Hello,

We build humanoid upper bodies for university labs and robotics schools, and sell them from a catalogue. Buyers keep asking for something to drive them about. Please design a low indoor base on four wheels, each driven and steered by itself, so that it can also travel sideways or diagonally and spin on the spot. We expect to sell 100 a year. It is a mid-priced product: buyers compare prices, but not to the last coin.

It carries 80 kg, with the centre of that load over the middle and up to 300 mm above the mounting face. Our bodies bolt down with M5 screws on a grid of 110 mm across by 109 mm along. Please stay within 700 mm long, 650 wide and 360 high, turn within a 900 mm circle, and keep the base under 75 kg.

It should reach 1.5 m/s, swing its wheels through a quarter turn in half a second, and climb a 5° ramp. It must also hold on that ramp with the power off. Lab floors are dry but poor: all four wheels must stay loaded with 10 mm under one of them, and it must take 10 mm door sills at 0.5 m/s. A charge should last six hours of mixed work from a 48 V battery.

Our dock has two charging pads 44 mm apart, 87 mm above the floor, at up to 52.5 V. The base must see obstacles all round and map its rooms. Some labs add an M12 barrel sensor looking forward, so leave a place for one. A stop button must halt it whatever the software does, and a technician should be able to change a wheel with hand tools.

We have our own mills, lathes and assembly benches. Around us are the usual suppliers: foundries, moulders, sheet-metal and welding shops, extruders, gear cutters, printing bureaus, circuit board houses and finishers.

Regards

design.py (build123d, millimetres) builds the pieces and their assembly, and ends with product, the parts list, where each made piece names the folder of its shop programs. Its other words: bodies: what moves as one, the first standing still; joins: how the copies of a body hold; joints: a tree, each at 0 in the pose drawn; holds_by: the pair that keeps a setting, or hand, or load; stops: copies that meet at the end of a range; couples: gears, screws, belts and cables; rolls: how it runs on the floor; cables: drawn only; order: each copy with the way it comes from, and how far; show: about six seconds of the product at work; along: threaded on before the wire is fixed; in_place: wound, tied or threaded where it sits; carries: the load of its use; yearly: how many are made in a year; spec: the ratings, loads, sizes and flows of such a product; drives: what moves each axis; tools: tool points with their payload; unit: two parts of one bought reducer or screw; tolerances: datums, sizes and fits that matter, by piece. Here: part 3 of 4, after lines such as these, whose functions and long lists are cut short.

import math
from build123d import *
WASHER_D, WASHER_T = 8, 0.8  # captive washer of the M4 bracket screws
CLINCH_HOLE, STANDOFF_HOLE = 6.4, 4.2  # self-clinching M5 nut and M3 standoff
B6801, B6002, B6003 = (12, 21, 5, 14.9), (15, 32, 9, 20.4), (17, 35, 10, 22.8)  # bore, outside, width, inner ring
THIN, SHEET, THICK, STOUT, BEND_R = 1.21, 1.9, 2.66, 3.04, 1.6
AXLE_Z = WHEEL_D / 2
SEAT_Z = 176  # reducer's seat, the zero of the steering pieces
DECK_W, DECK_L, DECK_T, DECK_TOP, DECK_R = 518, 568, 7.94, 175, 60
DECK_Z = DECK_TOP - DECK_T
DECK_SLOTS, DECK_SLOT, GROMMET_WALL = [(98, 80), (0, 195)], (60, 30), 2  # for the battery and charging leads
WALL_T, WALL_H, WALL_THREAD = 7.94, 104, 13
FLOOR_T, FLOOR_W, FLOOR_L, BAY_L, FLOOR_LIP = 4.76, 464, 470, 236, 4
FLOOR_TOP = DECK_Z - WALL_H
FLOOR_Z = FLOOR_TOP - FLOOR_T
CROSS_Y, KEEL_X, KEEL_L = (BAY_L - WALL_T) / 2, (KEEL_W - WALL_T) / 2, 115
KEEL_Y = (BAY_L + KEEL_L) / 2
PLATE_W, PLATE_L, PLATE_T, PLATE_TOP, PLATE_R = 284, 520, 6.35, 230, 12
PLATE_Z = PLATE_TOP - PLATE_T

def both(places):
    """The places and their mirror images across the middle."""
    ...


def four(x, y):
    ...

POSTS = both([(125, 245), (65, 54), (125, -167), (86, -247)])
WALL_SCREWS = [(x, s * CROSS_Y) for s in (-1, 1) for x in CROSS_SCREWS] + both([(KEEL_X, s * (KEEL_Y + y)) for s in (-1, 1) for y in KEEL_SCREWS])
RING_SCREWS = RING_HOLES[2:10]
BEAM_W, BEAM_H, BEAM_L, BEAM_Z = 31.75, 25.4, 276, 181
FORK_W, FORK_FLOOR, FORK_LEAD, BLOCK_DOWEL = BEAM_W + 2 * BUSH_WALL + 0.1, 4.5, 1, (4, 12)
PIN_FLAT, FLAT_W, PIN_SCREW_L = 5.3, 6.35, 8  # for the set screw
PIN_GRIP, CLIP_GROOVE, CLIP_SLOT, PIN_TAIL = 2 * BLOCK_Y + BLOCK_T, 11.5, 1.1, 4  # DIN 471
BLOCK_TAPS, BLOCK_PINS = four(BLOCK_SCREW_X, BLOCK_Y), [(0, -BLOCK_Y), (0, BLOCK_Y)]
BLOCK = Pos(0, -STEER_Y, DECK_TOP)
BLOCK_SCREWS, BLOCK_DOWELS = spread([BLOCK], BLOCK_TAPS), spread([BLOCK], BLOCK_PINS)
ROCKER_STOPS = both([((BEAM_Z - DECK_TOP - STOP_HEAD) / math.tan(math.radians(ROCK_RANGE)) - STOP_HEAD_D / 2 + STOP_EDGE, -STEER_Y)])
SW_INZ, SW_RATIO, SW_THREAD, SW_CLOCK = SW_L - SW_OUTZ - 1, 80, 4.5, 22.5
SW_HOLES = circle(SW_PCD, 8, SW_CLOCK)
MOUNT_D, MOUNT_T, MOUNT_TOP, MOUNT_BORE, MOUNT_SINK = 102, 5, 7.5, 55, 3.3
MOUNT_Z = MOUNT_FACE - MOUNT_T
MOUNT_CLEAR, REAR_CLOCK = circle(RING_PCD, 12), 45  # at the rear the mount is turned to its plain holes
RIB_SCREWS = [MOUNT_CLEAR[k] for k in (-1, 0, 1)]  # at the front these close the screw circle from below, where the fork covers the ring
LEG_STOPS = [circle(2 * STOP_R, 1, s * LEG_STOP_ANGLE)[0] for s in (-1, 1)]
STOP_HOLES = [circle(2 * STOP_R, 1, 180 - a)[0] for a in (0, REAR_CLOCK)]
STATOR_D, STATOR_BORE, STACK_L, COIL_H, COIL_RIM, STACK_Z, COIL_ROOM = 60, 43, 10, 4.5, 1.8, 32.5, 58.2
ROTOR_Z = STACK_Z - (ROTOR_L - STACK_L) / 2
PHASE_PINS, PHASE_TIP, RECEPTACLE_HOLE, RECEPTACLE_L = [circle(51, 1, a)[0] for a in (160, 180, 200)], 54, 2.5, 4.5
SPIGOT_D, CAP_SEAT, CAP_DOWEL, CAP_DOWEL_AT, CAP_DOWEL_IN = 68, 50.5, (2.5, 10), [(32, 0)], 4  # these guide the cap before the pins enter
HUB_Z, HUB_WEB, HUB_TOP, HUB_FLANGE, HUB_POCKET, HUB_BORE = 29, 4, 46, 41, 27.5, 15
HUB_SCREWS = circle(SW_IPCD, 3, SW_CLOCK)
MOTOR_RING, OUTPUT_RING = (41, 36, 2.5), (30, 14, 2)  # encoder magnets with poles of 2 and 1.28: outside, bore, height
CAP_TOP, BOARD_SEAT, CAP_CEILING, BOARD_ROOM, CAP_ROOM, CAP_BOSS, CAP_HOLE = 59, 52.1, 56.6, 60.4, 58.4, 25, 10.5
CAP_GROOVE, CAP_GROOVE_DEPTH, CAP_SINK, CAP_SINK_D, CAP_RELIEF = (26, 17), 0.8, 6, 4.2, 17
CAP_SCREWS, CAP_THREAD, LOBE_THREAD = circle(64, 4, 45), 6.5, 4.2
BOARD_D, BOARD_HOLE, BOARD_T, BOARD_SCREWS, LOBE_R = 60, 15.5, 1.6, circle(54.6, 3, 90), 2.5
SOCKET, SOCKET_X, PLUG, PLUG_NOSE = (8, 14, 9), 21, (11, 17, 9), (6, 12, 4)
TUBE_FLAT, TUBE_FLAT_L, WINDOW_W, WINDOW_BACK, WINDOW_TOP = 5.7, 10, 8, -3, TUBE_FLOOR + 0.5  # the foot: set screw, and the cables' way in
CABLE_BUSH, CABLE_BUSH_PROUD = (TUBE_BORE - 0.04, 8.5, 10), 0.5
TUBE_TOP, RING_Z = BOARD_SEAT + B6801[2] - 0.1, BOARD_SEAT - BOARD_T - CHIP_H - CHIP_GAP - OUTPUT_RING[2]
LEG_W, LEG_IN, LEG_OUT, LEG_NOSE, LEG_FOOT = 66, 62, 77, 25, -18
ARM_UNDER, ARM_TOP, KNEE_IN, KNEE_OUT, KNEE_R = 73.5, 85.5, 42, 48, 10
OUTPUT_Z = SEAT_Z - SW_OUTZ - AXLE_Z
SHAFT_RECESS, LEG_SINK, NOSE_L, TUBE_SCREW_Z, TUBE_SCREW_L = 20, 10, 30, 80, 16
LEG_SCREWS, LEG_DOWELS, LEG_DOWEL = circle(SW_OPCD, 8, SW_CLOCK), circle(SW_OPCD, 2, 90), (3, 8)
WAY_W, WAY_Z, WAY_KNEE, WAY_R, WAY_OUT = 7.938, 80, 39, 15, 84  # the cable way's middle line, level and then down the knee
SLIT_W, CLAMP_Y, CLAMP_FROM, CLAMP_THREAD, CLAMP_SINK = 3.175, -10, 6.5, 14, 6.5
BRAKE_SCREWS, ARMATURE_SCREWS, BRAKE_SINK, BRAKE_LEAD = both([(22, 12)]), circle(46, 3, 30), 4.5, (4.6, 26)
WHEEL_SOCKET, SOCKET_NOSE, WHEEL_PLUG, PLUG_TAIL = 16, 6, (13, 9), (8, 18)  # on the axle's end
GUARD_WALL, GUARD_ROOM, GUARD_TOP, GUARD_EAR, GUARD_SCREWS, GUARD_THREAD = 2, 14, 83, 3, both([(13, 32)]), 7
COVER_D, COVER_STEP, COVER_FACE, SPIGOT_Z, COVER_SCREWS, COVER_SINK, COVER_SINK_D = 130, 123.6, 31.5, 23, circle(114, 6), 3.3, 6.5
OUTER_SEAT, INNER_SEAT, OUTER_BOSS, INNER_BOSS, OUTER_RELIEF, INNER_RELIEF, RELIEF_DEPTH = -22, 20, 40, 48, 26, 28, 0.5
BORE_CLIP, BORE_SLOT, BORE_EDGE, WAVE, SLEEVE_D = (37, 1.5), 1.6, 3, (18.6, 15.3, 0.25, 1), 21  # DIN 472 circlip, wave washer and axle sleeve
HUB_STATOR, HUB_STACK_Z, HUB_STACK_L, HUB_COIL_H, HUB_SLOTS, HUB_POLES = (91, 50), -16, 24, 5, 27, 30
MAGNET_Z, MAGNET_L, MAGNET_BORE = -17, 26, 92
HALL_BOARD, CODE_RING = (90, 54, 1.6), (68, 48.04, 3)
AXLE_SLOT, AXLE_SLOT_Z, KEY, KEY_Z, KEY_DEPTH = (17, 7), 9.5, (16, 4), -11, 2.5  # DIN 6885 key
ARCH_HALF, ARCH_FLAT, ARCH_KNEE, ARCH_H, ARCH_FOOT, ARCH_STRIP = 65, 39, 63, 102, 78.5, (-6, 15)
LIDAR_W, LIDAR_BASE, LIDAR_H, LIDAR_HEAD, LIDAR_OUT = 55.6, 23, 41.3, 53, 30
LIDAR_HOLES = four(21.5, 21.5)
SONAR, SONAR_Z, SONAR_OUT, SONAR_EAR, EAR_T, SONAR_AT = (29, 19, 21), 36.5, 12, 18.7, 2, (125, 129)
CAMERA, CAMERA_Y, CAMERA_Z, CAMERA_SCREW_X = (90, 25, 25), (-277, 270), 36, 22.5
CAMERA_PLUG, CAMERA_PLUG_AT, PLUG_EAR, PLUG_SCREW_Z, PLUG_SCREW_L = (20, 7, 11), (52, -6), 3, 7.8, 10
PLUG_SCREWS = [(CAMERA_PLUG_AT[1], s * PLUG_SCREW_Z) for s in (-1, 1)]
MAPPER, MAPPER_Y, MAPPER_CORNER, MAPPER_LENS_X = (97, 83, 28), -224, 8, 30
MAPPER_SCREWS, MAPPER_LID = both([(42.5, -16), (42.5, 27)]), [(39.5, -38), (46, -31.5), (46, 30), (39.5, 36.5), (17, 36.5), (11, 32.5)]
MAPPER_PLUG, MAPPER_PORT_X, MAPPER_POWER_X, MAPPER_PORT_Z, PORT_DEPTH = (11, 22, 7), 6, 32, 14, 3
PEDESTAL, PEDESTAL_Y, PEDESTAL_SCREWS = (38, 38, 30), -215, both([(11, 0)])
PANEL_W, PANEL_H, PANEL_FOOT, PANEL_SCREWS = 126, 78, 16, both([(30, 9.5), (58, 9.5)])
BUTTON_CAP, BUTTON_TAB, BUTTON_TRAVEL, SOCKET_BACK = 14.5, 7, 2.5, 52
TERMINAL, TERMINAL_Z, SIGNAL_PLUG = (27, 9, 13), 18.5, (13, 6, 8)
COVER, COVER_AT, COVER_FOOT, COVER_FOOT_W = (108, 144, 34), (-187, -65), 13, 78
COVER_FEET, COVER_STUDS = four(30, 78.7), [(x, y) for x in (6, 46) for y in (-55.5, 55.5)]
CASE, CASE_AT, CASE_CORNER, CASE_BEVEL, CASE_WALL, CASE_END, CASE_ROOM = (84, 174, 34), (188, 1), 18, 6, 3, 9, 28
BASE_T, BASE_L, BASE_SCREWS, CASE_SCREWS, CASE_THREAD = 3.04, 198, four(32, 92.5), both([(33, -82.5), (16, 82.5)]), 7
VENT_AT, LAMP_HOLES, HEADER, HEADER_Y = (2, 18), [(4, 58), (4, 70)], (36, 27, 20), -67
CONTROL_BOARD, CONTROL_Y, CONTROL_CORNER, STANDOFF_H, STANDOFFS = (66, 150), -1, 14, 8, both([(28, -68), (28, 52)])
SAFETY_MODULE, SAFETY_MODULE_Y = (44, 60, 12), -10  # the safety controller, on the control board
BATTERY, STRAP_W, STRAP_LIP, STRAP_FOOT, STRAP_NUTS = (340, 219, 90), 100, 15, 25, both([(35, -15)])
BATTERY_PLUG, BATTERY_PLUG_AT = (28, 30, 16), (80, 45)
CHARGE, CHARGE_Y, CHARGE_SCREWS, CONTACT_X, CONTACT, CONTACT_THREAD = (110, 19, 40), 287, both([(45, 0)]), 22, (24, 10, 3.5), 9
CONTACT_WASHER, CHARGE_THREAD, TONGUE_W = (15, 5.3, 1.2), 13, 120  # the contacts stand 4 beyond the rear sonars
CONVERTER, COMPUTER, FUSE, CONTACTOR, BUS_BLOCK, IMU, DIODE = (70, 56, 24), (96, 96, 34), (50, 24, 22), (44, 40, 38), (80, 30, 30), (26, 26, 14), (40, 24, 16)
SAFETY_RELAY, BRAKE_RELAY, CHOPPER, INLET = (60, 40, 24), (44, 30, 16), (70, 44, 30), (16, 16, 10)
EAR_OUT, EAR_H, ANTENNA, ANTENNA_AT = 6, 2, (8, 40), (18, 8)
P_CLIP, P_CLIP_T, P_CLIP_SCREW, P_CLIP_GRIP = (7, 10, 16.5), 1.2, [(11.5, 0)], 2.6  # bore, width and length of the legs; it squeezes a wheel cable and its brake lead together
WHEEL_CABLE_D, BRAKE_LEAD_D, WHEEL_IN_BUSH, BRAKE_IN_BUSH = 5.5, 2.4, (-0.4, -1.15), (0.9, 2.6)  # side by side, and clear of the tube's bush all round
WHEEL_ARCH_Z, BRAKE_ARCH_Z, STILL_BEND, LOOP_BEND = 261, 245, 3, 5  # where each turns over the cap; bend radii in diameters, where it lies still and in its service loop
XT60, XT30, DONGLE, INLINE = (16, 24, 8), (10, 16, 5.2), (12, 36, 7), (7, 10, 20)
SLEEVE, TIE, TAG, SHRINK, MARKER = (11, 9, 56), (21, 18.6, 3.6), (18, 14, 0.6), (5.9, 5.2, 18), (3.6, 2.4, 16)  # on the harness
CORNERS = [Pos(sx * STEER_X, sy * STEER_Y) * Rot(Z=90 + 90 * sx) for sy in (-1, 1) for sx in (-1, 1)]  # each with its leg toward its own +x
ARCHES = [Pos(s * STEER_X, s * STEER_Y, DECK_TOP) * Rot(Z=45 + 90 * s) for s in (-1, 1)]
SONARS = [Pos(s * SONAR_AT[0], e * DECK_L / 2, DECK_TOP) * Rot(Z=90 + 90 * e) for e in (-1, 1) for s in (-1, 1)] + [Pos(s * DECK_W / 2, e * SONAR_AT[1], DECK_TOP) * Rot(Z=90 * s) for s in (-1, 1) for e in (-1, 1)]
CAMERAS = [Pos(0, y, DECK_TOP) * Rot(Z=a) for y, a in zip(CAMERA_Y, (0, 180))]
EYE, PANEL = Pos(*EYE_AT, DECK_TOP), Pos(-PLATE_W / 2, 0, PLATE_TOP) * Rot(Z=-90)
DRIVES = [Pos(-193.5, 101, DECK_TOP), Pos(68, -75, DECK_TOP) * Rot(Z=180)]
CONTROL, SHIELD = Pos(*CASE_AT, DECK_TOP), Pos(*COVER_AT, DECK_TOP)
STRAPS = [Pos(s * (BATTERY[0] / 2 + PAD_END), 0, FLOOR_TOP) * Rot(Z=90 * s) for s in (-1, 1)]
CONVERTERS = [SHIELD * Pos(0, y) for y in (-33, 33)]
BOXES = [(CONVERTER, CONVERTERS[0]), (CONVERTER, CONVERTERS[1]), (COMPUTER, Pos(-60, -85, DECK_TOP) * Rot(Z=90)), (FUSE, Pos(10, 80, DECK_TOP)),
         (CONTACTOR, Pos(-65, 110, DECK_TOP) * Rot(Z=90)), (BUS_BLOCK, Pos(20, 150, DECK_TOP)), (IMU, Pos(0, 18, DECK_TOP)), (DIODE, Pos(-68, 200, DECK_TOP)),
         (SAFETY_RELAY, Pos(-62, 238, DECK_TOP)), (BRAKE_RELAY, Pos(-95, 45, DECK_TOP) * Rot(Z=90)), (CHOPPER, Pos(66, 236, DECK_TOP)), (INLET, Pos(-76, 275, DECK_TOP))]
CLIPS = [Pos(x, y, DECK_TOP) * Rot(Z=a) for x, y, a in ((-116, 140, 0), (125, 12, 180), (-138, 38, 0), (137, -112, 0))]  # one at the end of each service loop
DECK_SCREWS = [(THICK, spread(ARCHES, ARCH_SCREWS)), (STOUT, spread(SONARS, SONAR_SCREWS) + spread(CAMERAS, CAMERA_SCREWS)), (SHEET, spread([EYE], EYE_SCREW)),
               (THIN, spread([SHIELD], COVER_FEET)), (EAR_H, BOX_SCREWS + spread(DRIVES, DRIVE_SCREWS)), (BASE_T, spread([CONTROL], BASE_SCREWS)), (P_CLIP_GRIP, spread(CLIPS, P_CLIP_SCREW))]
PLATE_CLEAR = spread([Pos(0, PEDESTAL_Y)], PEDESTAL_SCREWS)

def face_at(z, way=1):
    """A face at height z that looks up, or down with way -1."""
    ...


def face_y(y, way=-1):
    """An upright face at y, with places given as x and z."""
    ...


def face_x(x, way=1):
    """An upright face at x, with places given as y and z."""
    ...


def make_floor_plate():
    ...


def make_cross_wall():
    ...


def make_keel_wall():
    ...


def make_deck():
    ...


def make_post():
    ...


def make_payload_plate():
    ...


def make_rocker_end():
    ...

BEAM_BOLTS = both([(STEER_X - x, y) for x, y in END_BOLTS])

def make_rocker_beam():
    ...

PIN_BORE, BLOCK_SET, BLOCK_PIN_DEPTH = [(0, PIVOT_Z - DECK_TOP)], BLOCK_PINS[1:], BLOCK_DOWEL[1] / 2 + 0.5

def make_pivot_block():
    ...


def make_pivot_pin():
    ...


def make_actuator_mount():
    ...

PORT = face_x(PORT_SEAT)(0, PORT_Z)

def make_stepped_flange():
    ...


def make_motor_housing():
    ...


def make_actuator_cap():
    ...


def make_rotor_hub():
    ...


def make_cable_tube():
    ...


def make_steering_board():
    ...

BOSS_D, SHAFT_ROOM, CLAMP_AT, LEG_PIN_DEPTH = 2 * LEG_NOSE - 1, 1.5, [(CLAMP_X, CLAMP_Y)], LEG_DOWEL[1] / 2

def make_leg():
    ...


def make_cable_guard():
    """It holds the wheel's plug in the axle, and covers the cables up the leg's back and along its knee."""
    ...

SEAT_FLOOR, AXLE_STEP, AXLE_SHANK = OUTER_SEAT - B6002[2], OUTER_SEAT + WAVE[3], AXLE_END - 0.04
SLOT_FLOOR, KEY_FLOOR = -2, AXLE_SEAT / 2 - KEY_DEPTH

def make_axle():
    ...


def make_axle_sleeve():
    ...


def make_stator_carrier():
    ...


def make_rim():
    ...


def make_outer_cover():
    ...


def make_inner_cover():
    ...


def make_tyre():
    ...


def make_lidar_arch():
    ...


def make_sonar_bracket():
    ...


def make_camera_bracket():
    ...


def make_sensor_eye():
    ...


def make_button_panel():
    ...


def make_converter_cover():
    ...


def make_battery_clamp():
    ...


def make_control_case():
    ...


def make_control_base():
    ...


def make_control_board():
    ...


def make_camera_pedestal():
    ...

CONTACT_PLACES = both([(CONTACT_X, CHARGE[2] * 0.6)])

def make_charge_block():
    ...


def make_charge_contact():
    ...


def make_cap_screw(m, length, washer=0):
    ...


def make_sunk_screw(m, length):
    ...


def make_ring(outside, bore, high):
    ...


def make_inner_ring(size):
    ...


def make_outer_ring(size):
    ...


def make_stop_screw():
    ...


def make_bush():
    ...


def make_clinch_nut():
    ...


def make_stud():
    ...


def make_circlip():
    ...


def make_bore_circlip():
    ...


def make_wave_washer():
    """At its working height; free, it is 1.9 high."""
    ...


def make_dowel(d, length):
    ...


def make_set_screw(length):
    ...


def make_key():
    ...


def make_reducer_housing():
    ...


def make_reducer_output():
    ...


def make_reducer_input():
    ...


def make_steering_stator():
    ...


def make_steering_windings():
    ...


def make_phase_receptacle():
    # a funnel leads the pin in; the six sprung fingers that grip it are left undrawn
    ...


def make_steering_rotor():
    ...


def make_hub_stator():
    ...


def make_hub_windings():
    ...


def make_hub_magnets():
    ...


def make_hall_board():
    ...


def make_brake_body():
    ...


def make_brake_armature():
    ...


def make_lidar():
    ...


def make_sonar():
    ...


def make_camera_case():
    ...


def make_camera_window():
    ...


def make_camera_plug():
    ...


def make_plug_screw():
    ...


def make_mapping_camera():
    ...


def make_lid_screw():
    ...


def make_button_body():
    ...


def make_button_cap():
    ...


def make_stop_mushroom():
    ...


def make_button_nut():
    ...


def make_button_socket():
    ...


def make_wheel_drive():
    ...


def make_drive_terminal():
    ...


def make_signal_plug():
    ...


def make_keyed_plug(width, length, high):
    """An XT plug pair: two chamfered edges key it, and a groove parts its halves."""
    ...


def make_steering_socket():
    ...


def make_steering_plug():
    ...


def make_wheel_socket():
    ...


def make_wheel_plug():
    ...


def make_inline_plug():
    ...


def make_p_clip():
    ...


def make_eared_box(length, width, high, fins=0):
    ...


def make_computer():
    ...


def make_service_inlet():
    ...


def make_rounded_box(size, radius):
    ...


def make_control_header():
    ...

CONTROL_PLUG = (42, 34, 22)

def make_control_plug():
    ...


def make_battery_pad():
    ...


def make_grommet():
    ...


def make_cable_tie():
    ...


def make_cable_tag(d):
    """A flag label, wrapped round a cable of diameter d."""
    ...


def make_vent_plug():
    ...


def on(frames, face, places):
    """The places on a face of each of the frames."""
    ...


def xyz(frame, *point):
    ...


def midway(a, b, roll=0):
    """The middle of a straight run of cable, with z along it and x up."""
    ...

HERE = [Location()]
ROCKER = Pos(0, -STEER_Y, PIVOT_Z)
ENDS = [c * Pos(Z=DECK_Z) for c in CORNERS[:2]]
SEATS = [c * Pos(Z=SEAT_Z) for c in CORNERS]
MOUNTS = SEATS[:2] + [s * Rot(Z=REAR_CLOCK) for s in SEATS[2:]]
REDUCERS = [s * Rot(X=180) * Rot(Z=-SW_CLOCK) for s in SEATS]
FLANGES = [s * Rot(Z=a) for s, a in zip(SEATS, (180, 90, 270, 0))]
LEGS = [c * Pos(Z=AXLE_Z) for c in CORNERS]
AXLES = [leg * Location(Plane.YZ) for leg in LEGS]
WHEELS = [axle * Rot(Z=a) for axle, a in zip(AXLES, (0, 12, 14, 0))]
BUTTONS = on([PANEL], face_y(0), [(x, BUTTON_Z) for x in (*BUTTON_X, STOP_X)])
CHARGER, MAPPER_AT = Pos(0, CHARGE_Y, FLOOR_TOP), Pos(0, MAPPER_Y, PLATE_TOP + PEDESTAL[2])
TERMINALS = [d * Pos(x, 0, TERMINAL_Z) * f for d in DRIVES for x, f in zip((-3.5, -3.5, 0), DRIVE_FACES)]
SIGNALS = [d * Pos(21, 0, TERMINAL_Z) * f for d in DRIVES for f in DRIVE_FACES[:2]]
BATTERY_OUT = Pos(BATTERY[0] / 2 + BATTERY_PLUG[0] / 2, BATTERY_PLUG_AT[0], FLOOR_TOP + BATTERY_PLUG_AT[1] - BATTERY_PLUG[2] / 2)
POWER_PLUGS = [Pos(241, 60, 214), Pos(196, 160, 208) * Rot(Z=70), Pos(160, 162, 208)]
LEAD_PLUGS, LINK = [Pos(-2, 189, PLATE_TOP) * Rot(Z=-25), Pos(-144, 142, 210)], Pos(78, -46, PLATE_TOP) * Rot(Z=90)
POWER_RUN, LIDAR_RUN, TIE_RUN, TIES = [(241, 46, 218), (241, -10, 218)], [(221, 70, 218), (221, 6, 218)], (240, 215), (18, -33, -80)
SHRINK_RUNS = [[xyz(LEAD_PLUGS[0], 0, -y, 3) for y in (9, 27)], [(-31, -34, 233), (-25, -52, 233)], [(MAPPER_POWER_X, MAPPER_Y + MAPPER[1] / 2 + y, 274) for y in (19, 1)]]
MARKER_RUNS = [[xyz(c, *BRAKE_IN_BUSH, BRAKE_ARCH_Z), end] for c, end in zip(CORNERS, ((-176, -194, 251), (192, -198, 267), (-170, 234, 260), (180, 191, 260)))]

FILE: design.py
INLINE_RUNS = [[(196, 106, 217), (221, 81, 217)], [(246, -46, 211), (246, -66, 211)]]
INLINES = [midway(*run) for run in INLINE_RUNS]
INLINE_ENDS = [[xyz(p, 0, 0, s * INLINE[2] / 2) for s in (-1, 1)] for p in INLINES]
TAG_RUNS = [[(-186, -78, 214), (-150, -76, 214)], [(-160, 184, 206), (-126, 196, 204)], [(172, -150, 217), (128, -150, 217)]]

if __name__ == "__main__":
    floor_plate, cross_wall, keel_wall, deck, post, payload_plate = make_floor_plate(), make_cross_wall(), make_keel_wall(), make_deck(), make_post(), make_payload_plate()

    beam, rocker_end, pivot_block, pivot_pin, bush, circlip = make_rocker_beam(), make_rocker_end(), make_pivot_block(), make_pivot_pin(), make_bush(), make_circlip()
    mount, flange, housing, cap, hub, tube, board = make_actuator_mount(), make_stepped_flange(), make_motor_housing(), make_actuator_cap(), make_rotor_hub(), make_cable_tube(), make_steering_board()
    reducer, output, shaft, stator, windings, rotor = make_reducer_housing(), make_reducer_output(), make_reducer_input(), make_steering_stator(), make_steering_windings(), make_steering_rotor()
    motor_ring, output_ring, socket, plug, stop_screw = make_ring(*MOTOR_RING), make_ring(*OUTPUT_RING), make_steering_socket(), make_steering_plug(), make_stop_screw()
    leg, guard, axle, key, carrier, rim, tyre = make_leg(), make_cable_guard(), make_axle(), make_key(), make_stator_carrier(), make_rim(), make_tyre()
    axle_sleeve, wave_washer, bore_circlip, wheel_socket, wheel_plug = make_axle_sleeve(), make_wave_washer(), make_bore_circlip(), make_wheel_socket(), make_wheel_plug()
    block_dowel, cap_dowel, leg_dowel, tube_screw, receptacle = make_dowel(*BLOCK_DOWEL), make_dowel(*CAP_DOWEL), make_dowel(*LEG_DOWEL), make_set_screw(TUBE_SCREW_L), make_phase_receptacle()
    outer_cover, inner_cover, brake, armature, code_ring = make_outer_cover(), make_inner_cover(), make_brake_body(), make_brake_armature(), make_ring(*CODE_RING)
    hub_stator, hub_windings, hub_magnets, hall_board = make_hub_stator(), make_hub_windings(), make_hub_magnets(), make_hall_board()
    inner, outer = ({size: make(size) for size in (B6801, B6002, B6003)} for make in (make_inner_ring, make_outer_ring))
    arch, lidar, sonar_bracket, sonar, camera_bracket, camera, window = make_lidar_arch(), make_lidar(), make_sonar_bracket(), make_sonar(), make_camera_bracket(), make_camera_case(), make_camera_window()
    button, button_cap, button_nut, button_socket, lid_screw = make_button_body(), make_button_cap(), make_button_nut(), make_button_socket(), make_lid_screw()
    drive, terminal, signal_plug, converter, power_plug = make_wheel_drive(), make_drive_terminal(), make_signal_plug(), make_eared_box(*CONVERTER, 8), make_keyed_plug(*XT60)
    strap, clinch_nut, stud, standoff, contact = make_battery_clamp(), make_clinch_nut(), make_stud(), make_ring(STANDOFF_HOLE, 3, STANDOFF_H), make_charge_contact()
    m = {size: make_cap_screw(*size) for size in [(2, 5), (2, 30), (2.5, 6), (3, 5), (3, 6), (3, 8), (3, 14), (3, 16), (4, 12), (4, 14), (4, 16), (4, 45), (5, 6), (5, 8), (5, 10), (5, 16), (6, 20), (6, 30), (6, 35), (8, 20)]}
    sunk = {size: make_sunk_screw(*size) for size in [(3, 8), (5, 16), (8, 20)]}
    lead_plug, camera_plug, sleeve, tie, tag = make_keyed_plug(*XT30), make_camera_plug(), make_ring(*SLEEVE), make_cable_tie(), make_cable_tag(3)
    grommet, cable_bush, battery_pad, washer = make_grommet(), make_ring(*CABLE_BUSH), make_battery_pad(), make_ring(*CONTACT_WASHER)
    p_clip, plug_screw, inline_plug, shrink, marker = make_p_clip(), make_plug_screw(), make_inline_plug(), make_ring(*SHRINK), make_ring(*MARKER)
    sems = make_cap_screw(4, 10, WASHER_T)
    assembly = Compound(children=[
        Pos(Z=FLOOR_Z) * floor_plate,  # Floor plate-1
        *[Pos(0, s * CROSS_Y + WALL_T / 2, FLOOR_TOP + WALL_H / 2) * Rot(X=90) * cross_wall for s in (-1, 1)],  # Cross wall
        *[Pos(x, y, FLOOR_TOP + WALL_H / 2) * Rot(Z=math.copysign(90, y)) * Rot(X=90) * Pos(Z=-WALL_T / 2) * keel_wall for x, y in four(KEEL_X, KEEL_Y)],  # Keel wall
        *[p * sunk[5, 16] for p in on(HERE, face_at(FLOOR_Z, -1), WALL_SCREWS)],  # Floor screw
        Pos(Z=DECK_Z) * deck,  # Deck-1
        *[p * sunk[5, 16] for p in on(HERE, face_at(DECK_TOP), WALL_SCREWS)],  # Deck screw
        *[p * post for p in on(HERE, face_at(DECK_TOP), POSTS)],  # Post
        *[p * m[8, 20] for p in on(HERE, face_at(DECK_Z, -1), POSTS)],  # Post screw
        Pos(Z=PLATE_Z) * payload_plate,  # Payload plate-1
        *[p * sunk[8, 20] for p in on(HERE, face_at(PLATE_TOP), POSTS)],  # Plate screw
        ROCKER * beam,  # Rocker beam-1
        *[p * rocker_end for p in ENDS],  # Rocker end
        *[p * m[6, 35] for p in on([ROCKER], face_at(BEAM_H / 2), BEAM_BOLTS)],  # Beam bolt
        *[ROCKER * face_y(s * BEAM_W / 2, s)(0, 0) * bush for s in (-1, 1)],  # Pivot bush
        BLOCK * pivot_block,  # Pivot block-1
        *[p * block_dowel for p in on([BLOCK], face_at(-BLOCK_DOWEL[1] / 2), BLOCK_PINS)],  # Block dowel
        *[p * m[6, 20] for p in on(HERE, face_at(DECK_Z, -1), BLOCK_SCREWS)],  # Block screw
        ROCKER * face_y(PIN_GRIP / 2)(0, 0) * pivot_pin,  # Pivot pin-1
        BLOCK * Pos(*BLOCK_SET[0], PIN_BORE[0][1] + PIN_FLAT + PIN_SCREW_L) * make_set_screw(PIN_SCREW_L),  # Pin screw-1
        ROCKER * face_y(-PIN_GRIP / 2 - 0.05)(0, 0) * Rot(Z=180) * circlip,  # Circlip-1
        *[p * stop_screw for p in on(HERE, face_at(DECK_TOP), ROCKER_STOPS)],  # Rocker stop
        *[p * mount for p in MOUNTS],  # Actuator mount
        *[p * m[4, 14] for p in on(ENDS, face_at(DECK_T), RING_SCREWS)],  # Ring screw
        *[p * m[4, 12] for p in on(MOUNTS[2:], face_at(MOUNT_Z, -1), MOUNT_CLEAR) + on(MOUNTS[:2], face_at(MOUNT_Z, -1), RIB_SCREWS)],  # Mount screw
        *[p * m[5, 6] for p in on(SEATS, face_at(MOUNT_Z, -1), STOP_HOLES[:1])],  # Steering stop
        *[p * reducer for p in REDUCERS],  # Reducer housing
        *[p * output for p in REDUCERS],  # Reducer output
        *[p * shaft for p in REDUCERS],  # Reducer input
        *[p * m[3, 16] for p in on(SEATS, face_at(MOUNT_Z + MOUNT_SINK, -1), SW_HOLES)],  # Reducer screw
        *[p * flange for p in FLANGES],  # Stepped flange
        *[p * PORT * m[3, 6] for p in FLANGES],  # Side screw
        *[p * housing for p in SEATS],  # Motor housing
        *[p * cap_dowel for p in on(SEATS, face_at(CAP_SEAT - CAP_DOWEL_IN), CAP_DOWEL_AT)],  # Cap dowel
        *[p * Pos(Z=STACK_Z) * stator for p in SEATS],  # Steering stator
        *[p * Pos(Z=STACK_Z) * windings for p in SEATS],  # Steering windings
        *[p * Pos(Z=ROTOR_Z) * rotor for p in SEATS],  # Steering rotor
        *[p * hub for p in SEATS],  # Rotor hub
        *[p * m[3, 8] for p in on(SEATS, face_at(SW_INZ + HUB_WEB), HUB_SCREWS)],  # Hub screw
        *[p * Pos(Z=HUB_TOP) * motor_ring for p in SEATS],  # Motor encoder ring
        *[p * tube for p in SEATS],  # Cable tube
        *[p * Pos(Z=CAP_TOP + CABLE_BUSH_PROUD - CABLE_BUSH[2]) * cable_bush for p in SEATS],  # Tube bush
        *[p * Pos(Z=RING_Z) * output_ring for p in SEATS],  # Output encoder ring
        *[p * cap for p in SEATS],  # Actuator cap
        *[p * Pos(Z=BOARD_SEAT) * inner[B6801] for p in SEATS],  # Tube bearing inner
        *[p * Pos(Z=BOARD_SEAT) * outer[B6801] for p in SEATS],  # Tube bearing outer
        *[p * Pos(Z=BOARD_SEAT - BOARD_T) * board for p in SEATS],  # Steering board
        *[p * receptacle for p in on(SEATS, face_at(BOARD_SEAT - BOARD_T), PHASE_PINS)],  # Phase receptacle
        *[p * m[2, 5] for p in on(SEATS, face_at(BOARD_SEAT - BOARD_T, -1), BOARD_SCREWS)],  # Board screw
        *[p * m[2, 30] for p in on(SEATS, face_at(CAP_TOP - CAP_SINK), CAP_SCREWS)],  # Cap screw
        *[p * Pos(SOCKET_X, 0, BOARD_SEAT) * socket for p in SEATS],  # Steering socket
        *[p * Pos(SOCKET_X, 0, BOARD_SEAT + SOCKET[2]) * plug for p in SEATS],  # Steering plug
        *[p * leg for p in LEGS],  # Leg
        *[p * leg_dowel for p in on(LEGS, face_at(OUTPUT_Z - LEG_PIN_DEPTH), LEG_DOWELS)],  # Leg dowel
        *[p * m[3, 14] for p in on(LEGS, face_at(OUTPUT_Z - LEG_SINK, -1), LEG_SCREWS)],  # Leg screw
        *[p * m[5, 6] for p in on(LEGS, face_at(ARM_TOP), LEG_STOPS)],  # Leg stop
        *[p * tube_screw for p in on(LEGS, face_x(-TUBE_FLAT - TUBE_SCREW_L, -1), [(0, TUBE_SCREW_Z)])],  # Tube screw
        *[p * m[6, 30] for p in on(LEGS, face_at(LEG_FOOT + CLAMP_SINK, -1), CLAMP_AT)],  # Clamp screw
        *[p * guard for p in LEGS],  # Cable guard
        *[p * m[3, 8] for p in on(LEGS, face_x(LEG_OUT + GUARD_EAR), GUARD_SCREWS)],  # Guard screw
        *[p * axle for p in AXLES],  # Axle
        *[p * axle_sleeve for p in AXLES],  # Axle sleeve
        *[p * Pos(Z=OUTER_SEAT) * wave_washer for p in AXLES],  # Wave washer
        *[p * Pos(Z=LEG_OUT) * wheel_socket for p in AXLES],  # Wheel socket
        *[p * Pos(Z=LEG_OUT) * wheel_plug for p in AXLES],  # Wheel plug
        *[p * Rot(Z=90) * key for p in on(AXLES, face_y(KEY_FLOOR, 1), [(0, KEY_Z)])],  # Key
        *[p * Rot(Z=90) * carrier for p in AXLES],  # Stator carrier
        *[p * Pos(Z=HUB_STACK_Z) * hub_stator for p in AXLES],  # Hub stator
        *[p * Pos(Z=HUB_STACK_Z) * hub_windings for p in AXLES],  # Hub windings
        *[p * Pos(Z=HUB_STACK_Z + HUB_STACK_L + HUB_COIL_H) * hall_board for p in AXLES],  # Hall board
        *[p * Pos(Z=SEAT_FLOOR) * inner[B6002] for p in AXLES],  # Outboard bearing inner
        *[p * Pos(Z=SEAT_FLOOR) * outer[B6002] for p in WHEELS],  # Outboard bearing outer
        *[p * Pos(Z=INNER_SEAT) * inner[B6003] for p in AXLES],  # Inboard bearing inner
        *[p * Pos(Z=INNER_SEAT) * outer[B6003] for p in WHEELS],  # Inboard bearing outer
        *[p * Pos(Z=INNER_SEAT - BORE_CLIP[1]) * bore_circlip for p in WHEELS],  # Bore circlip
        *[p * rim for p in WHEELS],  # Rim
        *[p * tyre for p in WHEELS],  # Tyre
        *[p * Pos(Z=MAGNET_Z) * hub_magnets for p in WHEELS],  # Hub magnet ring
        *[p * outer_cover for p in WHEELS],  # Outer cover
        *[p * inner_cover for p in WHEELS],  # Inner cover
        *[p * Pos(Z=SPIGOT_Z - CODE_RING[2]) * code_ring for p in WHEELS],  # Wheel encoder ring
        *[p * m[3, 8] for p in on(WHEELS, face_at(COVER_SINK - COVER_FACE, -1), COVER_SCREWS)],  # Outer cover screw
        *[p * m[3, 8] for p in on(WHEELS, face_at(COVER_FACE - COVER_SINK), COVER_SCREWS)],  # Inner cover screw
        *[p * armature for p in WHEELS],  # Brake armature
        *[p * m[3, 6] for p in on(WHEELS, face_at(COVER_FACE + EAR_H), ARMATURE_SCREWS)],  # Armature screw
        *[p * brake for p in AXLES],  # Brake body
        *[p * m[4, 16] for p in on(LEGS, face_x(LEG_OUT - BRAKE_SINK), BRAKE_SCREWS)],  # Brake screw
        Pos(Z=FLOOR_TOP) * make_rounded_box(BATTERY, 4),  # Battery-1
        BATTERY_OUT * make_rounded_box(BATTERY_PLUG, 1.5),  # Battery plug-1
        *[p * strap for p in STRAPS],  # Battery clamp
        *[p * battery_pad for p in STRAPS],  # Battery pad
        *[p * clinch_nut for p in on(STRAPS, face_at(SHEET), STRAP_NUTS)],  # Clinch nut
        *[p * m[5, 10] for p in on(STRAPS, face_at(-FLOOR_T, -1), STRAP_NUTS)],  # Battery clamp screw
        CHARGER * make_charge_block(),  # Charge block-1
        *[p * contact for p in on([CHARGER], face_y(CHARGE[1] / 2, 1), CONTACT_PLACES)],  # Charge contact
        *[p * washer for p in on([CHARGER], face_y(-CHARGE[1] / 2), CONTACT_PLACES)],  # Contact washer
        *[p * m[5, 8] for p in on([CHARGER], face_y(-CHARGE[1] / 2 - CONTACT_WASHER[2]), CONTACT_PLACES)],  # Contact screw
        *[p * m[5, 16] for p in on([CHARGER], face_at(-FLOOR_T, -1), CHARGE_SCREWS)],  # Charge block screw
        *[p * drive for p in DRIVES],  # Wheel drive
        *[p * terminal for p in TERMINALS],  # Drive terminal
        *[p * signal_plug for p in SIGNALS],  # Drive signal plug
        CONVERTERS[0] * converter,  # Converter 24 V-1
        CONVERTERS[1] * converter,  # Converter 12 V-1
        BOXES[2][1] * make_computer(),  # Navigation computer-1
        BOXES[3][1] * make_eared_box(*FUSE),  # Fuse holder-1
        BOXES[4][1] * make_eared_box(*CONTACTOR),  # Contactor-1
        BOXES[5][1] * make_eared_box(*BUS_BLOCK),  # Distribution block-1
        BOXES[6][1] * make_eared_box(*IMU),  # Inertial sensor-1
        BOXES[7][1] * make_eared_box(*DIODE),  # Charge diode-1
        BOXES[8][1] * make_eared_box(*SAFETY_RELAY),  # Safety relay-1
        BOXES[9][1] * make_eared_box(*BRAKE_RELAY),  # Brake relay-1
        BOXES[10][1] * make_eared_box(*CHOPPER, 6),  # Braking chopper-1
        BOXES[11][1] * make_service_inlet(),  # Service inlet-1
        *[p * p_clip for p in CLIPS],  # Cable clip
        SHIELD * make_converter_cover(),  # Converter cover-1
        *[p * stud for p in on([SHIELD], face_at(COVER[2] - THIN), COVER_STUDS)],  # Cover stud
        CONTROL * make_control_base(),  # Control base-1
        *[p * standoff for p in on([CONTROL], face_at(0), STANDOFFS)],  # Standoff
        CONTROL * Pos(Z=STANDOFF_H) * make_control_board(),  # Control board-1
        *[p * m[3, 6] for p in on([CONTROL], face_at(STANDOFF_H + BOARD_T), STANDOFFS)],  # Control board screw
        CONTROL * Pos(0, -CASE[1] / 2, STANDOFF_H + BOARD_T) * make_control_header(),  # Control header-1
        CONTROL * Pos(0, -CASE[1] / 2, STANDOFF_H + 1) * make_control_plug(),  # Control plug-1
        CONTROL * Pos(0, SAFETY_MODULE_Y, STANDOFF_H + BOARD_T) * make_rounded_box(SAFETY_MODULE, 1),  # Safety controller-1
        CONTROL * Pos(Z=BASE_T) * make_control_case(),  # Control case-1
        *[p * sunk[3, 8] for p in on([CONTROL], face_at(0, -1), CASE_SCREWS)],  # Case screw
        CONTROL * Pos(*VENT_AT, BASE_T + CASE[2]) * make_vent_plug(),  # Vent plug-1
        *[p * arch for p in ARCHES],  # Lidar arch
        *[p * Pos(0, -LIDAR_OUT, ARCH_H) * lidar for p in ARCHES],  # Lidar
        *[p * m[2.5, 6] for p in on([f * Pos(Y=-LIDAR_OUT) for f in ARCHES], face_at(ARCH_H - THICK, -1), LIDAR_HOLES)],  # Lidar screw
        *[p * sonar_bracket for p in SONARS],  # Sonar bracket
        *[p * Pos(Z=SONAR_Z) * sonar for p in SONARS],  # Sonar
        *[p * m[3, 5] for p in on(SONARS, face_y(-EAR_T), both([(SONAR_EAR, SONAR_Z)]))],  # Sonar screw
        *[p * camera_bracket for p in CAMERAS],  # Camera bracket
        *[p * Pos(Z=CAMERA_Z) * camera for p in CAMERAS],  # Depth camera
        *[p * Pos(Z=CAMERA_Z) * window for p in CAMERAS],  # Depth camera window
        *[p * Pos(*CAMERA_PLUG_AT, CAMERA_Z) * camera_plug for p in CAMERAS],  # Camera plug
        *[p * plug_screw for p in on([f * Pos(Z=CAMERA_Z) for f in CAMERAS], face_x(CAMERA[0] / 2 + PLUG_EAR), PLUG_SCREWS)],  # Camera plug screw
        *[p * m[3, 6] for p in on(CAMERAS, face_y(STOUT, 1), both([(CAMERA_SCREW_X, CAMERA_Z)]))],  # Camera screw
        EYE * make_sensor_eye(),  # Sensor eye-1
        *[p * sems for t, places in DECK_SCREWS[:3] for p in on(HERE, face_at(DECK_TOP + t), places)],  # Bracket screw
        *[p * sems for t, places in DECK_SCREWS[3:] for p in on(HERE, face_at(DECK_TOP + t), places)],  # Unit screw
        PANEL * make_button_panel(),  # Button panel-1
        *[p * sems for p in on([PANEL], face_at(THICK), PANEL_SCREWS)],  # Panel screw
        *[p * button for p in BUTTONS[:2]],  # Push button
        *[p * button_cap for p in BUTTONS[:2]],  # Push button cap
        *[p * Pos(Z=2 - THICK) * button_nut for p in BUTTONS[:2]],  # Push button nut
        BUTTONS[2] * button,  # Stop button-1
        BUTTONS[2] * make_stop_mushroom(),  # Stop mushroom-1
        BUTTONS[2] * Pos(Z=2 - THICK) * button_nut,  # Stop button nut-1
        *[p * button_socket for p in BUTTONS],  # Button socket
        Pos(0, PEDESTAL_Y, PLATE_TOP) * make_camera_pedestal(),  # Camera pedestal-1
        MAPPER_AT * make_mapping_camera(),  # Mapping camera-1
        *[p * lid_screw for p in on([MAPPER_AT], face_at(MAPPER[2] - 1), MAPPER_SCREWS)],  # Mapping camera lid screw
        MAPPER_AT * Pos(MAPPER_PORT_X, (MAPPER[1] + MAPPER_PLUG[1]) / 2 - PORT_DEPTH, MAPPER_PORT_Z - MAPPER_PLUG[2] / 2) * make_rounded_box(MAPPER_PLUG, 1),  # Mapping camera plug-1
        *[p * m[4, 45] for p in on(HERE, face_at(PLATE_Z, -1), PLATE_CLEAR)],  # Pedestal screw
        *[p * power_plug for p in POWER_PLUGS],  # Power plug
        *[p * lead_plug for p in LEAD_PLUGS],  # Lead plug
        *[midway(*run) * Pos(Z=-SLEEVE[2] / 2) * sleeve for run in (POWER_RUN, LIDAR_RUN)],  # Cable sleeve
        *[midway(*run) * Pos(Z=-SHRINK[2] / 2) * shrink for run in SHRINK_RUNS],  # Shrink sleeve
        *[midway(*run) * Pos(Z=-MARKER[2] / 2) * marker for run in MARKER_RUNS],  # Marker sleeve
        *[p * inline_plug for p in INLINES],  # Harness plug
        *[Pos(TIE_RUN[0], y, TIE_RUN[1]) * Rot(X=90) * tie for y in TIES],  # Cable tie
        *[Pos(x, y, DECK_Z) * grommet for x, y in DECK_SLOTS],  # Grommet
        *[midway(*run, roll) * tag for run, roll in zip(TAG_RUNS, (0, 10, 80))],  # Cable tag
        LINK * make_rounded_box(DONGLE, 2.5),  # Network adapter-1
    ])


# ================================================================ product
NAMES = ["front left", "front right", "rear left", "rear right"]
CARRIERS = ["rocker", "rocker", "frame", "frame"]


def heading(frame, *way):
    return [round(b - a, 4) for a, b in zip(xyz(frame, 0, 0, 0), xyz(frame, *way))]

def lead(d, finish, *stations, radius=7):
    """A cable along straight runs between stations, (x, y, z) or (body, (x, y, z)), with bends of up to radius diameters."""
    bodies = [s[0] if len(s) == 2 else "frame" for s in stations]
    points = [Vector(s[1] if len(s) == 2 else s) for s in stations]
    runs = [b - a for a, b in zip(points, points[1:])]
    ways = [r.normalized() for r in runs]
    need = [0, *(math.tan(math.radians(a.get_angle(b)) / 2) for a, b in zip(ways, ways[1:])), 0]
    marks = [(bodies[0], points[0], ways[0])]
    for k in range(1, len(points) - 1):
        cut = need[k] * min(radius * d, *(runs[j].length / (need[j] + need[j + 1] + 1e-9) for j in (k - 1, k)))
        marks += [(bodies[k], points[k] - ways[k - 1] * cut, ways[k - 1]), (bodies[k], points[k] + ways[k] * cut, ways[k])]
    marks.append((bodies[-1], points[-1], ways[-1]))
    kept = [mark for mark, after in zip(marks, marks[1:]) if (mark[1] - after[1]).length > 0.05] + marks[-1:]
    return {"d": d, "finish": finish, "through": [[body, [round(v, 2) for v in p], [round(v, 4) for v in way]] for body, p, way in kept]}


def pair(d, *stations, colours=("red plastic", "black plastic"), apart=(1, 1, 0)):
    """Two wires side by side."""
    shift = lambda p, s: tuple(v + s * 0.52 * d * a for v, a in zip(p, apart))
    return [lead(d, colour, *[(p[0], shift(p[1], s)) if len(p) == 2 else shift(p, s) for p in stations]) for s, colour in zip((1, -1), colours)]


def on_leg(k, *points):
    return [(NAMES[k] + " leg", xyz(LEGS[k], *p)) for p in points]


def up_the_leg(k, x, y, z):
    """Under the guard, along the cable way and up the tube; x, y and z shift it from the middle line."""
    back, knee = LEG_OUT + WHEEL_PLUG[1] / 2, WAY_KNEE + WAY_Z + z * math.sqrt(2)
    return on_leg(k, (back, y, knee - back), (knee - WAY_Z - z, y, WAY_Z + z), (x, y, WAY_Z + z))


def steered_lead(k, d, finish, bought, in_leg, in_bush, inward, arch, lane, tail):
    """A lead that lies still in the leg, runs loose through the tube, over its arch and along the deck to its clip, and lies still beyond.
    lane gives y where its straight run on the deck begins and ends; inward shifts that run from the clip's middle."""
    x, y, _ = CLIPS[k].position
    bush, = on_leg(k, (*in_bush, SEAT_Z - AXLE_Z + CAP_TOP - CABLE_BUSH[2]))
    start, clip, end = [(math.copysign(abs(x) - inward, x), at, IN_CLIP) for at in (lane[0], y, lane[1])]
    stretches = [([*in_leg, bush], STILL_BEND), ([bush, *arch, start, clip], LOOP_BEND), ([clip, end, *tail], STILL_BEND)]
    below, loop, beyond = (lead(d, finish, *stations, radius=radius)["through"] for stations, radius in stretches)
    return {"d": d, "finish": finish, "bought": bought, "through": below + loop[1:] + beyond[1:]}


def wheel_cable(k, arch, lane, *tail):
    """From the plug on the axle's end, through its service loop, to its fork."""
    in_leg = [*on_leg(k, (LEG_OUT + WHEEL_PLUG[1] / 2, 0, PLUG_TAIL[1])), *up_the_leg(k, -2.2, 0, -1.2)]
    rise = (CARRIERS[k], xyz(CORNERS[k], *WHEEL_IN_BUSH, WHEEL_ARCH_Z))
    return steered_lead(k, WHEEL_CABLE_D, RUBBER, WHEEL_CABLE, in_leg, WHEEL_IN_BUSH, -BRAKE_LEAD_D / 2, [rise, *arch], lane, tail)


def brake_lead(k, arch, lane, *tail):
    """From the brake's back through the leg, beside the wheel cable to the same clip, and on to the brake relay."""
    in_leg = [*on_leg(k, (LEG_IN, *BRAKE_LEAD), (LEG_OUT + 6, *BRAKE_LEAD)), *up_the_leg(k, *BRAKE_IN_BUSH, 1.7)]
    rise, pole = [(CARRIERS[k], p) for p in MARKER_RUNS[k]], (-85, BRAKE_POLES[k])
    return steered_lead(k, BRAKE_LEAD_D, "red plastic", BRAKE_CABLE, in_leg, BRAKE_IN_BUSH, WHEEL_CABLE_D / 2, [*rise, *arch], lane, [*tail, (*pole, TOP_LANE), (*pole, BRAKE_RELAY_TOP)])


def from_plug(k, across):
    """Up from a steering plug, and down beside the actuator."""
    inward = (1, -1, -1, 1)[k] * 22
    top = BOARD_SEAT + SOCKET[2] + PLUG[2]
    return [(CARRIERS[k], xyz(SEATS[k], x, y + across, z)) for x, y, z in ((SOCKET_X, 0, top), (SOCKET_X, 0, top + 19), (48, inward, top + 19), (48, inward, 37))]


def sonar_cable(k, *onward, radius=7):
    return lead(3, RUBBER, xyz(SONARS[k], 0, SONAR[2] - SONAR_OUT, SONAR_Z), xyz(SONARS[k], 0, 23, SONAR_Z), *onward, radius=radius)


def lidar_cable(k, *onward):
    return lead(4, RUBBER, *[xyz(ARCHES[k], *p) for p in ((0, LIDAR_W / 2 + 4 - LIDAR_OUT, ARCH_H + 6), (0, 30, ARCH_H + 6), (-30, 60, 85), (-30, 60, 32))], *onward)


def from_button(k):
    """From a button's socket, round the end of the panel and under the payload plate."""
    y, lane = xyz(BUTTONS[k], 0, 0, 0)[1], 70 + 5 * k
    loop = [(-74, y, 290), (-76, y + 16, 272), (-122, lane, 244)] if k < 2 else [(-78, y, 290), (-90, -8, 290), (-126, 16, 272), (-130, lane, 244)]
    return [xyz(BUTTONS[k], 0, 0, -SOCKET_BACK), *loop, (-156, lane, 238), (-156, lane, 215), (-112, lane, 215)]


def phases(fork, *stations):
    """The three motor wires, from where a wheel cable forks to the poles of a terminal."""
    return [lead(1.6, colour, fork, *[(x + 5.08 * k, y, z) for x, y, z in stations]) for k, colour in zip((-1, 0, 1), ("yellow plastic", "green plastic", "blue plastic"))]


def past_control(x, z):
    """Through the ties beside the control unit, and round its plug."""
    return [(x, -18, z), *[(x, y, z) for y in TIES[1:]], (x, -100, z), (x - 12, -152 + 2 * (z - 214), z - 4)]


def from_camera(k):
    x, y = CAMERA_PLUG_AT[0] + CAMERA_PLUG[0] / 2, CAMERA_PLUG_AT[1]
    return [xyz(CAMERAS[k], *p) for p in ((x, y, CAMERA_Z), (x + 14, y, CAMERA_Z), (x + 9, 26, CAMERA_Z + 5))]


def to_control(x, z):
    return [(135, -25, 215), (135, -140, 212), (x, -140, z), (x, PLUG_FACE, z)]


RUBBER = "black rubber"
TORSION_RATING = f"class 6 fine strands, FEP cores loose in a sleeve, 360 degrees a metre each way, bends of {LOOP_BEND} d moving and {STILL_BEND} d fixed"
WHEEL_CABLE, BRAKE_CABLE = (f"torsion-rated robot cable {cores} mm2, {TORSION_RATING}" for cores in ("3 x 0.75 + 8 x 0.08", "2 x 0.14"))
BRAKE_POLES = (60, 40, 50, 30)
PLUG_FACE = CASE_AT[1] - CASE[1] / 2 - CONTROL_PLUG[1] + 2
BUS_TOP, PC_FRONT, PC_BACK, CONVERTER_END = DECK_TOP + BUS_BLOCK[2], -133, -37, COVER_AT[0] + CONVERTER[0] / 2
LUG_Y, DIODE_TOP = CHARGE_Y - CHARGE[1] / 2 - CONTACT_WASHER[2] - 5, DECK_TOP + DIODE[2]
TERMINAL_MID, TERMINAL_TOP = DECK_TOP + TERMINAL_Z, DECK_TOP + TERMINAL_Z + TERMINAL[2] / 2
SAFETY_TOP, BRAKE_RELAY_TOP, IN_CLIP, TOP_LANE = DECK_TOP + SAFETY_RELAY[2], DECK_TOP + BRAKE_RELAY[2], DECK_TOP + P_CLIP_T + P_CLIP[0] / 2, PLATE_Z - 2

# Rails: the power button switches the battery on. 48 V 40 A passes the main fuse; the contactor switches it to the distribution block, whose fused
# branches feed both wheel drives (20 A), the four steering boards (5 A) and the braking chopper. Both converters hang on the 10 A auxiliary fuse, ahead
# of the contactor: 24 V 5 A for the computer, the safety relay and the brakes (2 A), and 12 V 8 A for the control unit, contactor's coil, button lamps and
# mapping camera. The charging contacts feed the battery through a diode with its own fuse, so they are dead off the dock. Charging ends at 52.5 V; the
# chopper holds the bus at 54 V when the battery takes nothing (880 W against 860 W from four motors at their peak), and the drives bear 55 V.
# Each wheel cable is a torsion-rated, loose bundle in a braided sleeve: three fine-stranded FEP phases of 0.75 mm2 (10 A peak) and eight FEP cores
# of 0.08 mm2 for Hall sensors, encoder and thermistor. Each brake has its own torsion-rated pair to the brake relay.
# From the foot of the tube both run loose: through the bush, in an arch over the cap, and along the deck to the far end of their side's drive, where
# one P-clip grips them. This service loop takes the steering's twist and the rocker's swing. The clip is its only hold: it is tied neither to the cap
# nor to the lidar arch or the harness
# Each steering board drives its own motor through three pins in sprung receptacles, and reads both encoder rings.
# One CAN line runs from the safety controller in the control unit through the steering plugs and both drives; no command reaches it another way.
# Lidars, depth cameras, sonars and the inertial sensor
# are fed and read by the computer; its Wi-Fi takes the mapping camera's data from the network adapter, and the drive commands.
# The 24 V for the brakes comes from the converter or, with a flat battery, from the service inlet, and passes the stop button and then the release
# button. At rest, the release button passes it to the safety relay, whose contacts close the drives' enable inputs, the brakes' 24 V and the contactor's
# coil; pressed, it passes it straight to the brakes instead. So a stop closes the brakes whatever the bus, the firmware or the release button does,
# and a release drops the drives. The safety relay resets only if the contactor's mirror contact shows it open.
# Cables end on the faces of the bought boxes, whose terminals and lugs are left undrawn
CABLES = [
    *[lead(5.5, RUBBER, *on_leg(k, (4, 0, HUB_STATOR[1] / 2), (4, 0, 0), (LEG_OUT + SOCKET_NOSE - WHEEL_SOCKET, 0, 0)), radius=3) for k in range(4)],  # each stator to its socket
    wheel_cable(0, [("rocker", (-172, -172, WHEEL_ARCH_Z)), (-172, -172, IN_CLIP)], (-143, 194), (-150, 194, 192)),
    *phases((-150, 194, 192), (-158, 190, 196), (-166, 186, 218), (-197, 170.5, 216), (-197, 170.5, TERMINAL_TOP)),
    wheel_cable(1, [("rocker", (217, -170, 262)), (179, -156, 227)], (-161, 40), (96, 40, TERMINAL_MID)),
    *phases((96, 40, TERMINAL_MID), (71.5, 24, TERMINAL_MID), (71.5, -1, TERMINAL_MID)),
    wheel_cable(2, [(-142, 231, 268), (-161, 272, IN_CLIP)], (190, 14), (-176, 14, TERMINAL_MID)),
    *phases((-176, 14, TERMINAL_MID), (-197, 14, TERMINAL_MID), (-197, 27, TERMINAL_MID)),
    wheel_cable(3, [(219, 162, 270), (218, 160, 193)], (101, -182), (96, -182, IN_CLIP)),
    *phases((96, -182, IN_CLIP), (71.5, -176, TERMINAL_MID), (71.5, -149, TERMINAL_MID)),
    # Hall, encoder and thermistor cores, from each fork to its drive
    lead(2.5, RUBBER, (-176, 14, TERMINAL_MID), (-176.5, 30, TERMINAL_MID)),
    lead(2.5, RUBBER, (96, -182, IN_CLIP), (47, -172, TERMINAL_MID), (47, -146, TERMINAL_MID)),
    lead(2.5, RUBBER, (-150, 194, 192), (-168.5, 186, TERMINAL_MID), (-168.5, 172, TERMINAL_MID)),
    lead(2.5, RUBBER, (96, 40, TERMINAL_MID), (51, 28, TERMINAL_MID), (51, -4, TERMINAL_MID)),
    # brakes
    brake_lead(0, [("rocker", (-160, -178, 246)), (-160, -178, IN_CLIP)], (-144, 156), (-106, 156, TOP_LANE), (-102, 60, TOP_LANE)),
    brake_lead(1, [("rocker", (182, -187, 262)), (165, -199, 213)], (-146, 26), (122, 26, TOP_LANE)),
    brake_lead(2, [(-148, 247, 244), (-143, 266, 200)], (191, 24), (-130, 24, TOP_LANE)),
    brake_lead(3, [(160, 176, 243), (132, 147, 187)], (128, -126), (130, -126, TOP_LANE)),
    lead(3, RUBBER, (CONVERTER_END, -100, 192), (-112, -100, 192), (-112, 2, 192), (-104, 10, 186), (-104, 23, 186)),
    lead(3, RUBBER, (-76, 272, DECK_TOP + INLET[2]), (-76, 272, 203), (-92, 190, 203), (-92, 50, 203), (-92, 50, BRAKE_RELAY_TOP)),
    # enable and brake command of each drive, through the brake relay's terminals
    lead(3, RUBBER, (-145, 45, 186), (-110, 45, 186)),
    lead(3, RUBBER, (19.5, -22, 200), (4, -22, 200), (-50, 34, 184), (-80, 34, 184)),
    # safety relay to brake relay and contactor; distribution block to chopper
    lead(4, RUBBER, (-92, 225, 187), (-104, 225, 187), (-104, 67, 186), radius=3),
    lead(3, RUBBER, (-40, 218, 187), (-40, 165, 187), (-53, 148, 187), (-53, 132, 187)),
    *pair(3.5, (50, 165, 188), (50, 214, 188), apart=(1, 0, 0)),
    # battery, fuse, contactor and charging contacts
    lead(6, "red plastic", (198, 76, 108), (226, 76, 108), (226, 76, 160), (122, 76, 160), (84, 76, 187), (35, 76, 187)),
    lead(6, "black plastic", (198, 85, 108), (226, 85, 108), (226, 85, 160), (122, 85, 160), (84, 85, 190), (45, 100, 195), (45, 135, 195)),
    lead(6, "red plastic", (-15, 80, 190), (-30, 80, 190), (-32, 100, 195), (-45, 100, 195)),
    lead(6, "red plastic", (-45, 116, 195), (-5, 116, 195), (-5, 135, 195)),
    lead(3.5, "red plastic", (-CONTACT_X, LUG_Y, 87), (-CONTACT_X, 192, 87), (-6, 195, 150), (-6, 195, 204), (-56, 200, 204), (-56, 200, DIODE_TOP)),
    lead(3.5, "red plastic", (-80, 200, DIODE_TOP), (-80, 200, 216), (22, 80, 216), (22, 80, 197)),
    lead(3.5, "black plastic", (CONTACT_X, LUG_Y, 87), (CONTACT_X, 192, 87), (8, 195, 150), (8, 195, 195), (8, 165, 195)),
    # 48 V to the converters, the wheel drives and the steering boards
    lead(3.5, "black plastic", (10, 135, 185), (10, 92, 185)),
    *pair(2.5, (0, 68, 188), (0, 40, 188), (-124, -12, 186), (CONVERTER_END + 14, -12, 186), (CONVERTER_END, -12, 186), apart=(0, 0, 1)),
    *pair(2.5, (CONVERTER_END, -52, 186), (-138, -52, 186), (-138, -78, 186), (CONVERTER_END, -78, 186), apart=(0, 0, 1)),
    *pair(3.5, (-20, 156, 195), (-112, 156, 195), (-112, 70, TERMINAL_MID), (-136, 70, TERMINAL_MID), apart=(0, 0, 1)),
    *pair(3.5, (22, 135, 198), (22, 108, 203), (44, 40, 203), (-4, -10, TERMINAL_MID), (-4, -44, TERMINAL_MID), (10.5, -44, TERMINAL_MID), apart=(0, 0, 1)),
    *pair(2.5, *from_plug(0, 3), (-98, -186, 217), (-98, 158, 217), (-12, 158, 217), (-12, 158, BUS_TOP)),
    *pair(2.5, *from_plug(2, 3)[:3], (-146, 186, 240), (-146, 186, 212.6), xyz(LEAD_PLUGS[1], 0, XT30[1] / 2, 2.6), apart=(1, 0, 0)),
    *pair(2.5, xyz(LEAD_PLUGS[1], 0, -XT30[1] / 2, 2.6), (-144, 116, 212.6), (-110, 116, 217), (4, 150, 217), (4, 150, BUS_TOP), apart=(1, 0, 0)),
    *pair(3.5, *from_plug(1, 3), (176, -168, 213), (238, -132, 210), (241, -95, 218), *[(241, y, 218) for y in TIES[::-1]], xyz(POWER_PLUGS[0], 0, -XT60[1] / 2, 4), apart=(0.6, 0, 0.8)),
    *pair(3.5, xyz(POWER_PLUGS[0], 0, XT60[1] / 2, 4), (241, 92, 218), (222, 130, 230), (226, 156, 226), xyz(POWER_PLUGS[1], 0, -30, 4), xyz(POWER_PLUGS[1], 0, -XT60[1] / 2, 4), apart=(0, 0, 1)),
    *pair(3.5, xyz(POWER_PLUGS[1], 0, XT60[1] / 2, 4), xyz(POWER_PLUGS[1], 0, 22, 4), (170, 184, 204), (146, 186, 204), (95, 160, 195), (60, 160, 195), apart=(0, 0, 1)),
    *pair(2.5, *from_plug(3, 3)[:3], (160, 192, 262), (160, 192, 212), xyz(POWER_PLUGS[2], 0, XT60[1] / 2, 4), apart=(1, 0, 0)),
    *pair(2.5, xyz(POWER_PLUGS[2], 0, -XT60[1] / 2, 4), (160, 132, 212), (95, 142, 195), (60, 142, 195), apart=(0, 0, 1)),
    # 24 V and 12 V
    lead(4, RUBBER, (CONVERTER_END, -112, 190), (-108, -112, 190)),
    lead(4, RUBBER, (CONVERTER_END, -20, 194), (-120, -20, 194), (-90, -20, 214), *to_control(176, 190)),
    *pair(2.5, (CONVERTER_END, -44, 195), (-116, -44, 195), (-116, 30, 212), (110, 36, 212), (152, 112, 212), (160, 135, 238), (172, 175, 240), (154, 202, 235), (116, 215, 232), (70, 234, 232), (26, 223, 232),
          xyz(LEAD_PLUGS[0], 0, 22, 2.6), xyz(LEAD_PLUGS[0], 0, XT30[1] / 2, 2.6), apart=(1, 0.3, 0)),
    *pair(2.5, xyz(LEAD_PLUGS[0], 0, -XT30[1] / 2, 3), xyz(LEAD_PLUGS[0], 0, -40, 3), (-19, 111, 232), (1, 72, 232), (14, 32, 232), (0, 10, 232), (-34, -25, 233), (-22, -61, 233), (7, -63, 233),
          (51, -50, 242), (78, -64, 248), (72, -92, 256), (MAPPER_POWER_X, -150, 274), (MAPPER_POWER_X, MAPPER_Y + MAPPER[1] / 2, 274), apart=(-0.9, -0.4, 0)),
    lead(3.5, RUBBER, (MAPPER_PORT_X, MAPPER_Y + MAPPER[1] / 2 - PORT_DEPTH + MAPPER_PLUG[1], 274), (MAPPER_PORT_X, -150, 274), (14, -99, 254), (27, -46, 233.5), xyz(LINK, 0, DONGLE[1] / 2, 3.5)),
    # CAN line
    lead(2.5, RUBBER, *from_plug(1, -3.5), (170, -160, 213), (184, -140, 200), (184, PLUG_FACE, 200)),
    lead(2.5, RUBBER, *from_plug(1, -0.5), (110, -192, 219), (-110, -192, 219), *from_plug(0, -0.5)[::-1]),
    lead(2.5, RUBBER, *from_plug(0, -3.5), (-116, -186, 213), (-116, 18, 203), (-172.5, 18, TERMINAL_MID), (-172.5, 30, TERMINAL_MID)),
    lead(2.5, RUBBER, *from_plug(2, -3.5), (-150, 183, 205), (-172.5, 183, TERMINAL_MID), (-172.5, 172, TERMINAL_MID)),
    lead(2.5, RUBBER, *from_plug(2, -0.5), (-110, 212, 214), (110, 212, 214), *from_plug(3, -0.5)[::-1]),
    lead(2.5, RUBBER, *from_plug(3, -3.5), (118, 180, 217), (118, 14, 212), (47, 14, TERMINAL_MID), (47, -4, TERMINAL_MID)),
    # control unit to computer and safety relay, along the outside of its case
    lead(8, RUBBER, (190, PLUG_FACE, 191), (190, -150, 191), (240, -150, 188), (240, 124, 186), (100, 124, 214), (30, 40, 214), (-16, 10, 190), (-16, PC_BACK, 190)),
    lead(5, RUBBER, (198, PLUG_FACE, 199), (198, -141, 199), (238, -141, 198), (238, 112, 198), (120, 112, 217), (-40, 226, 217), (-40, 226, SAFETY_TOP)),
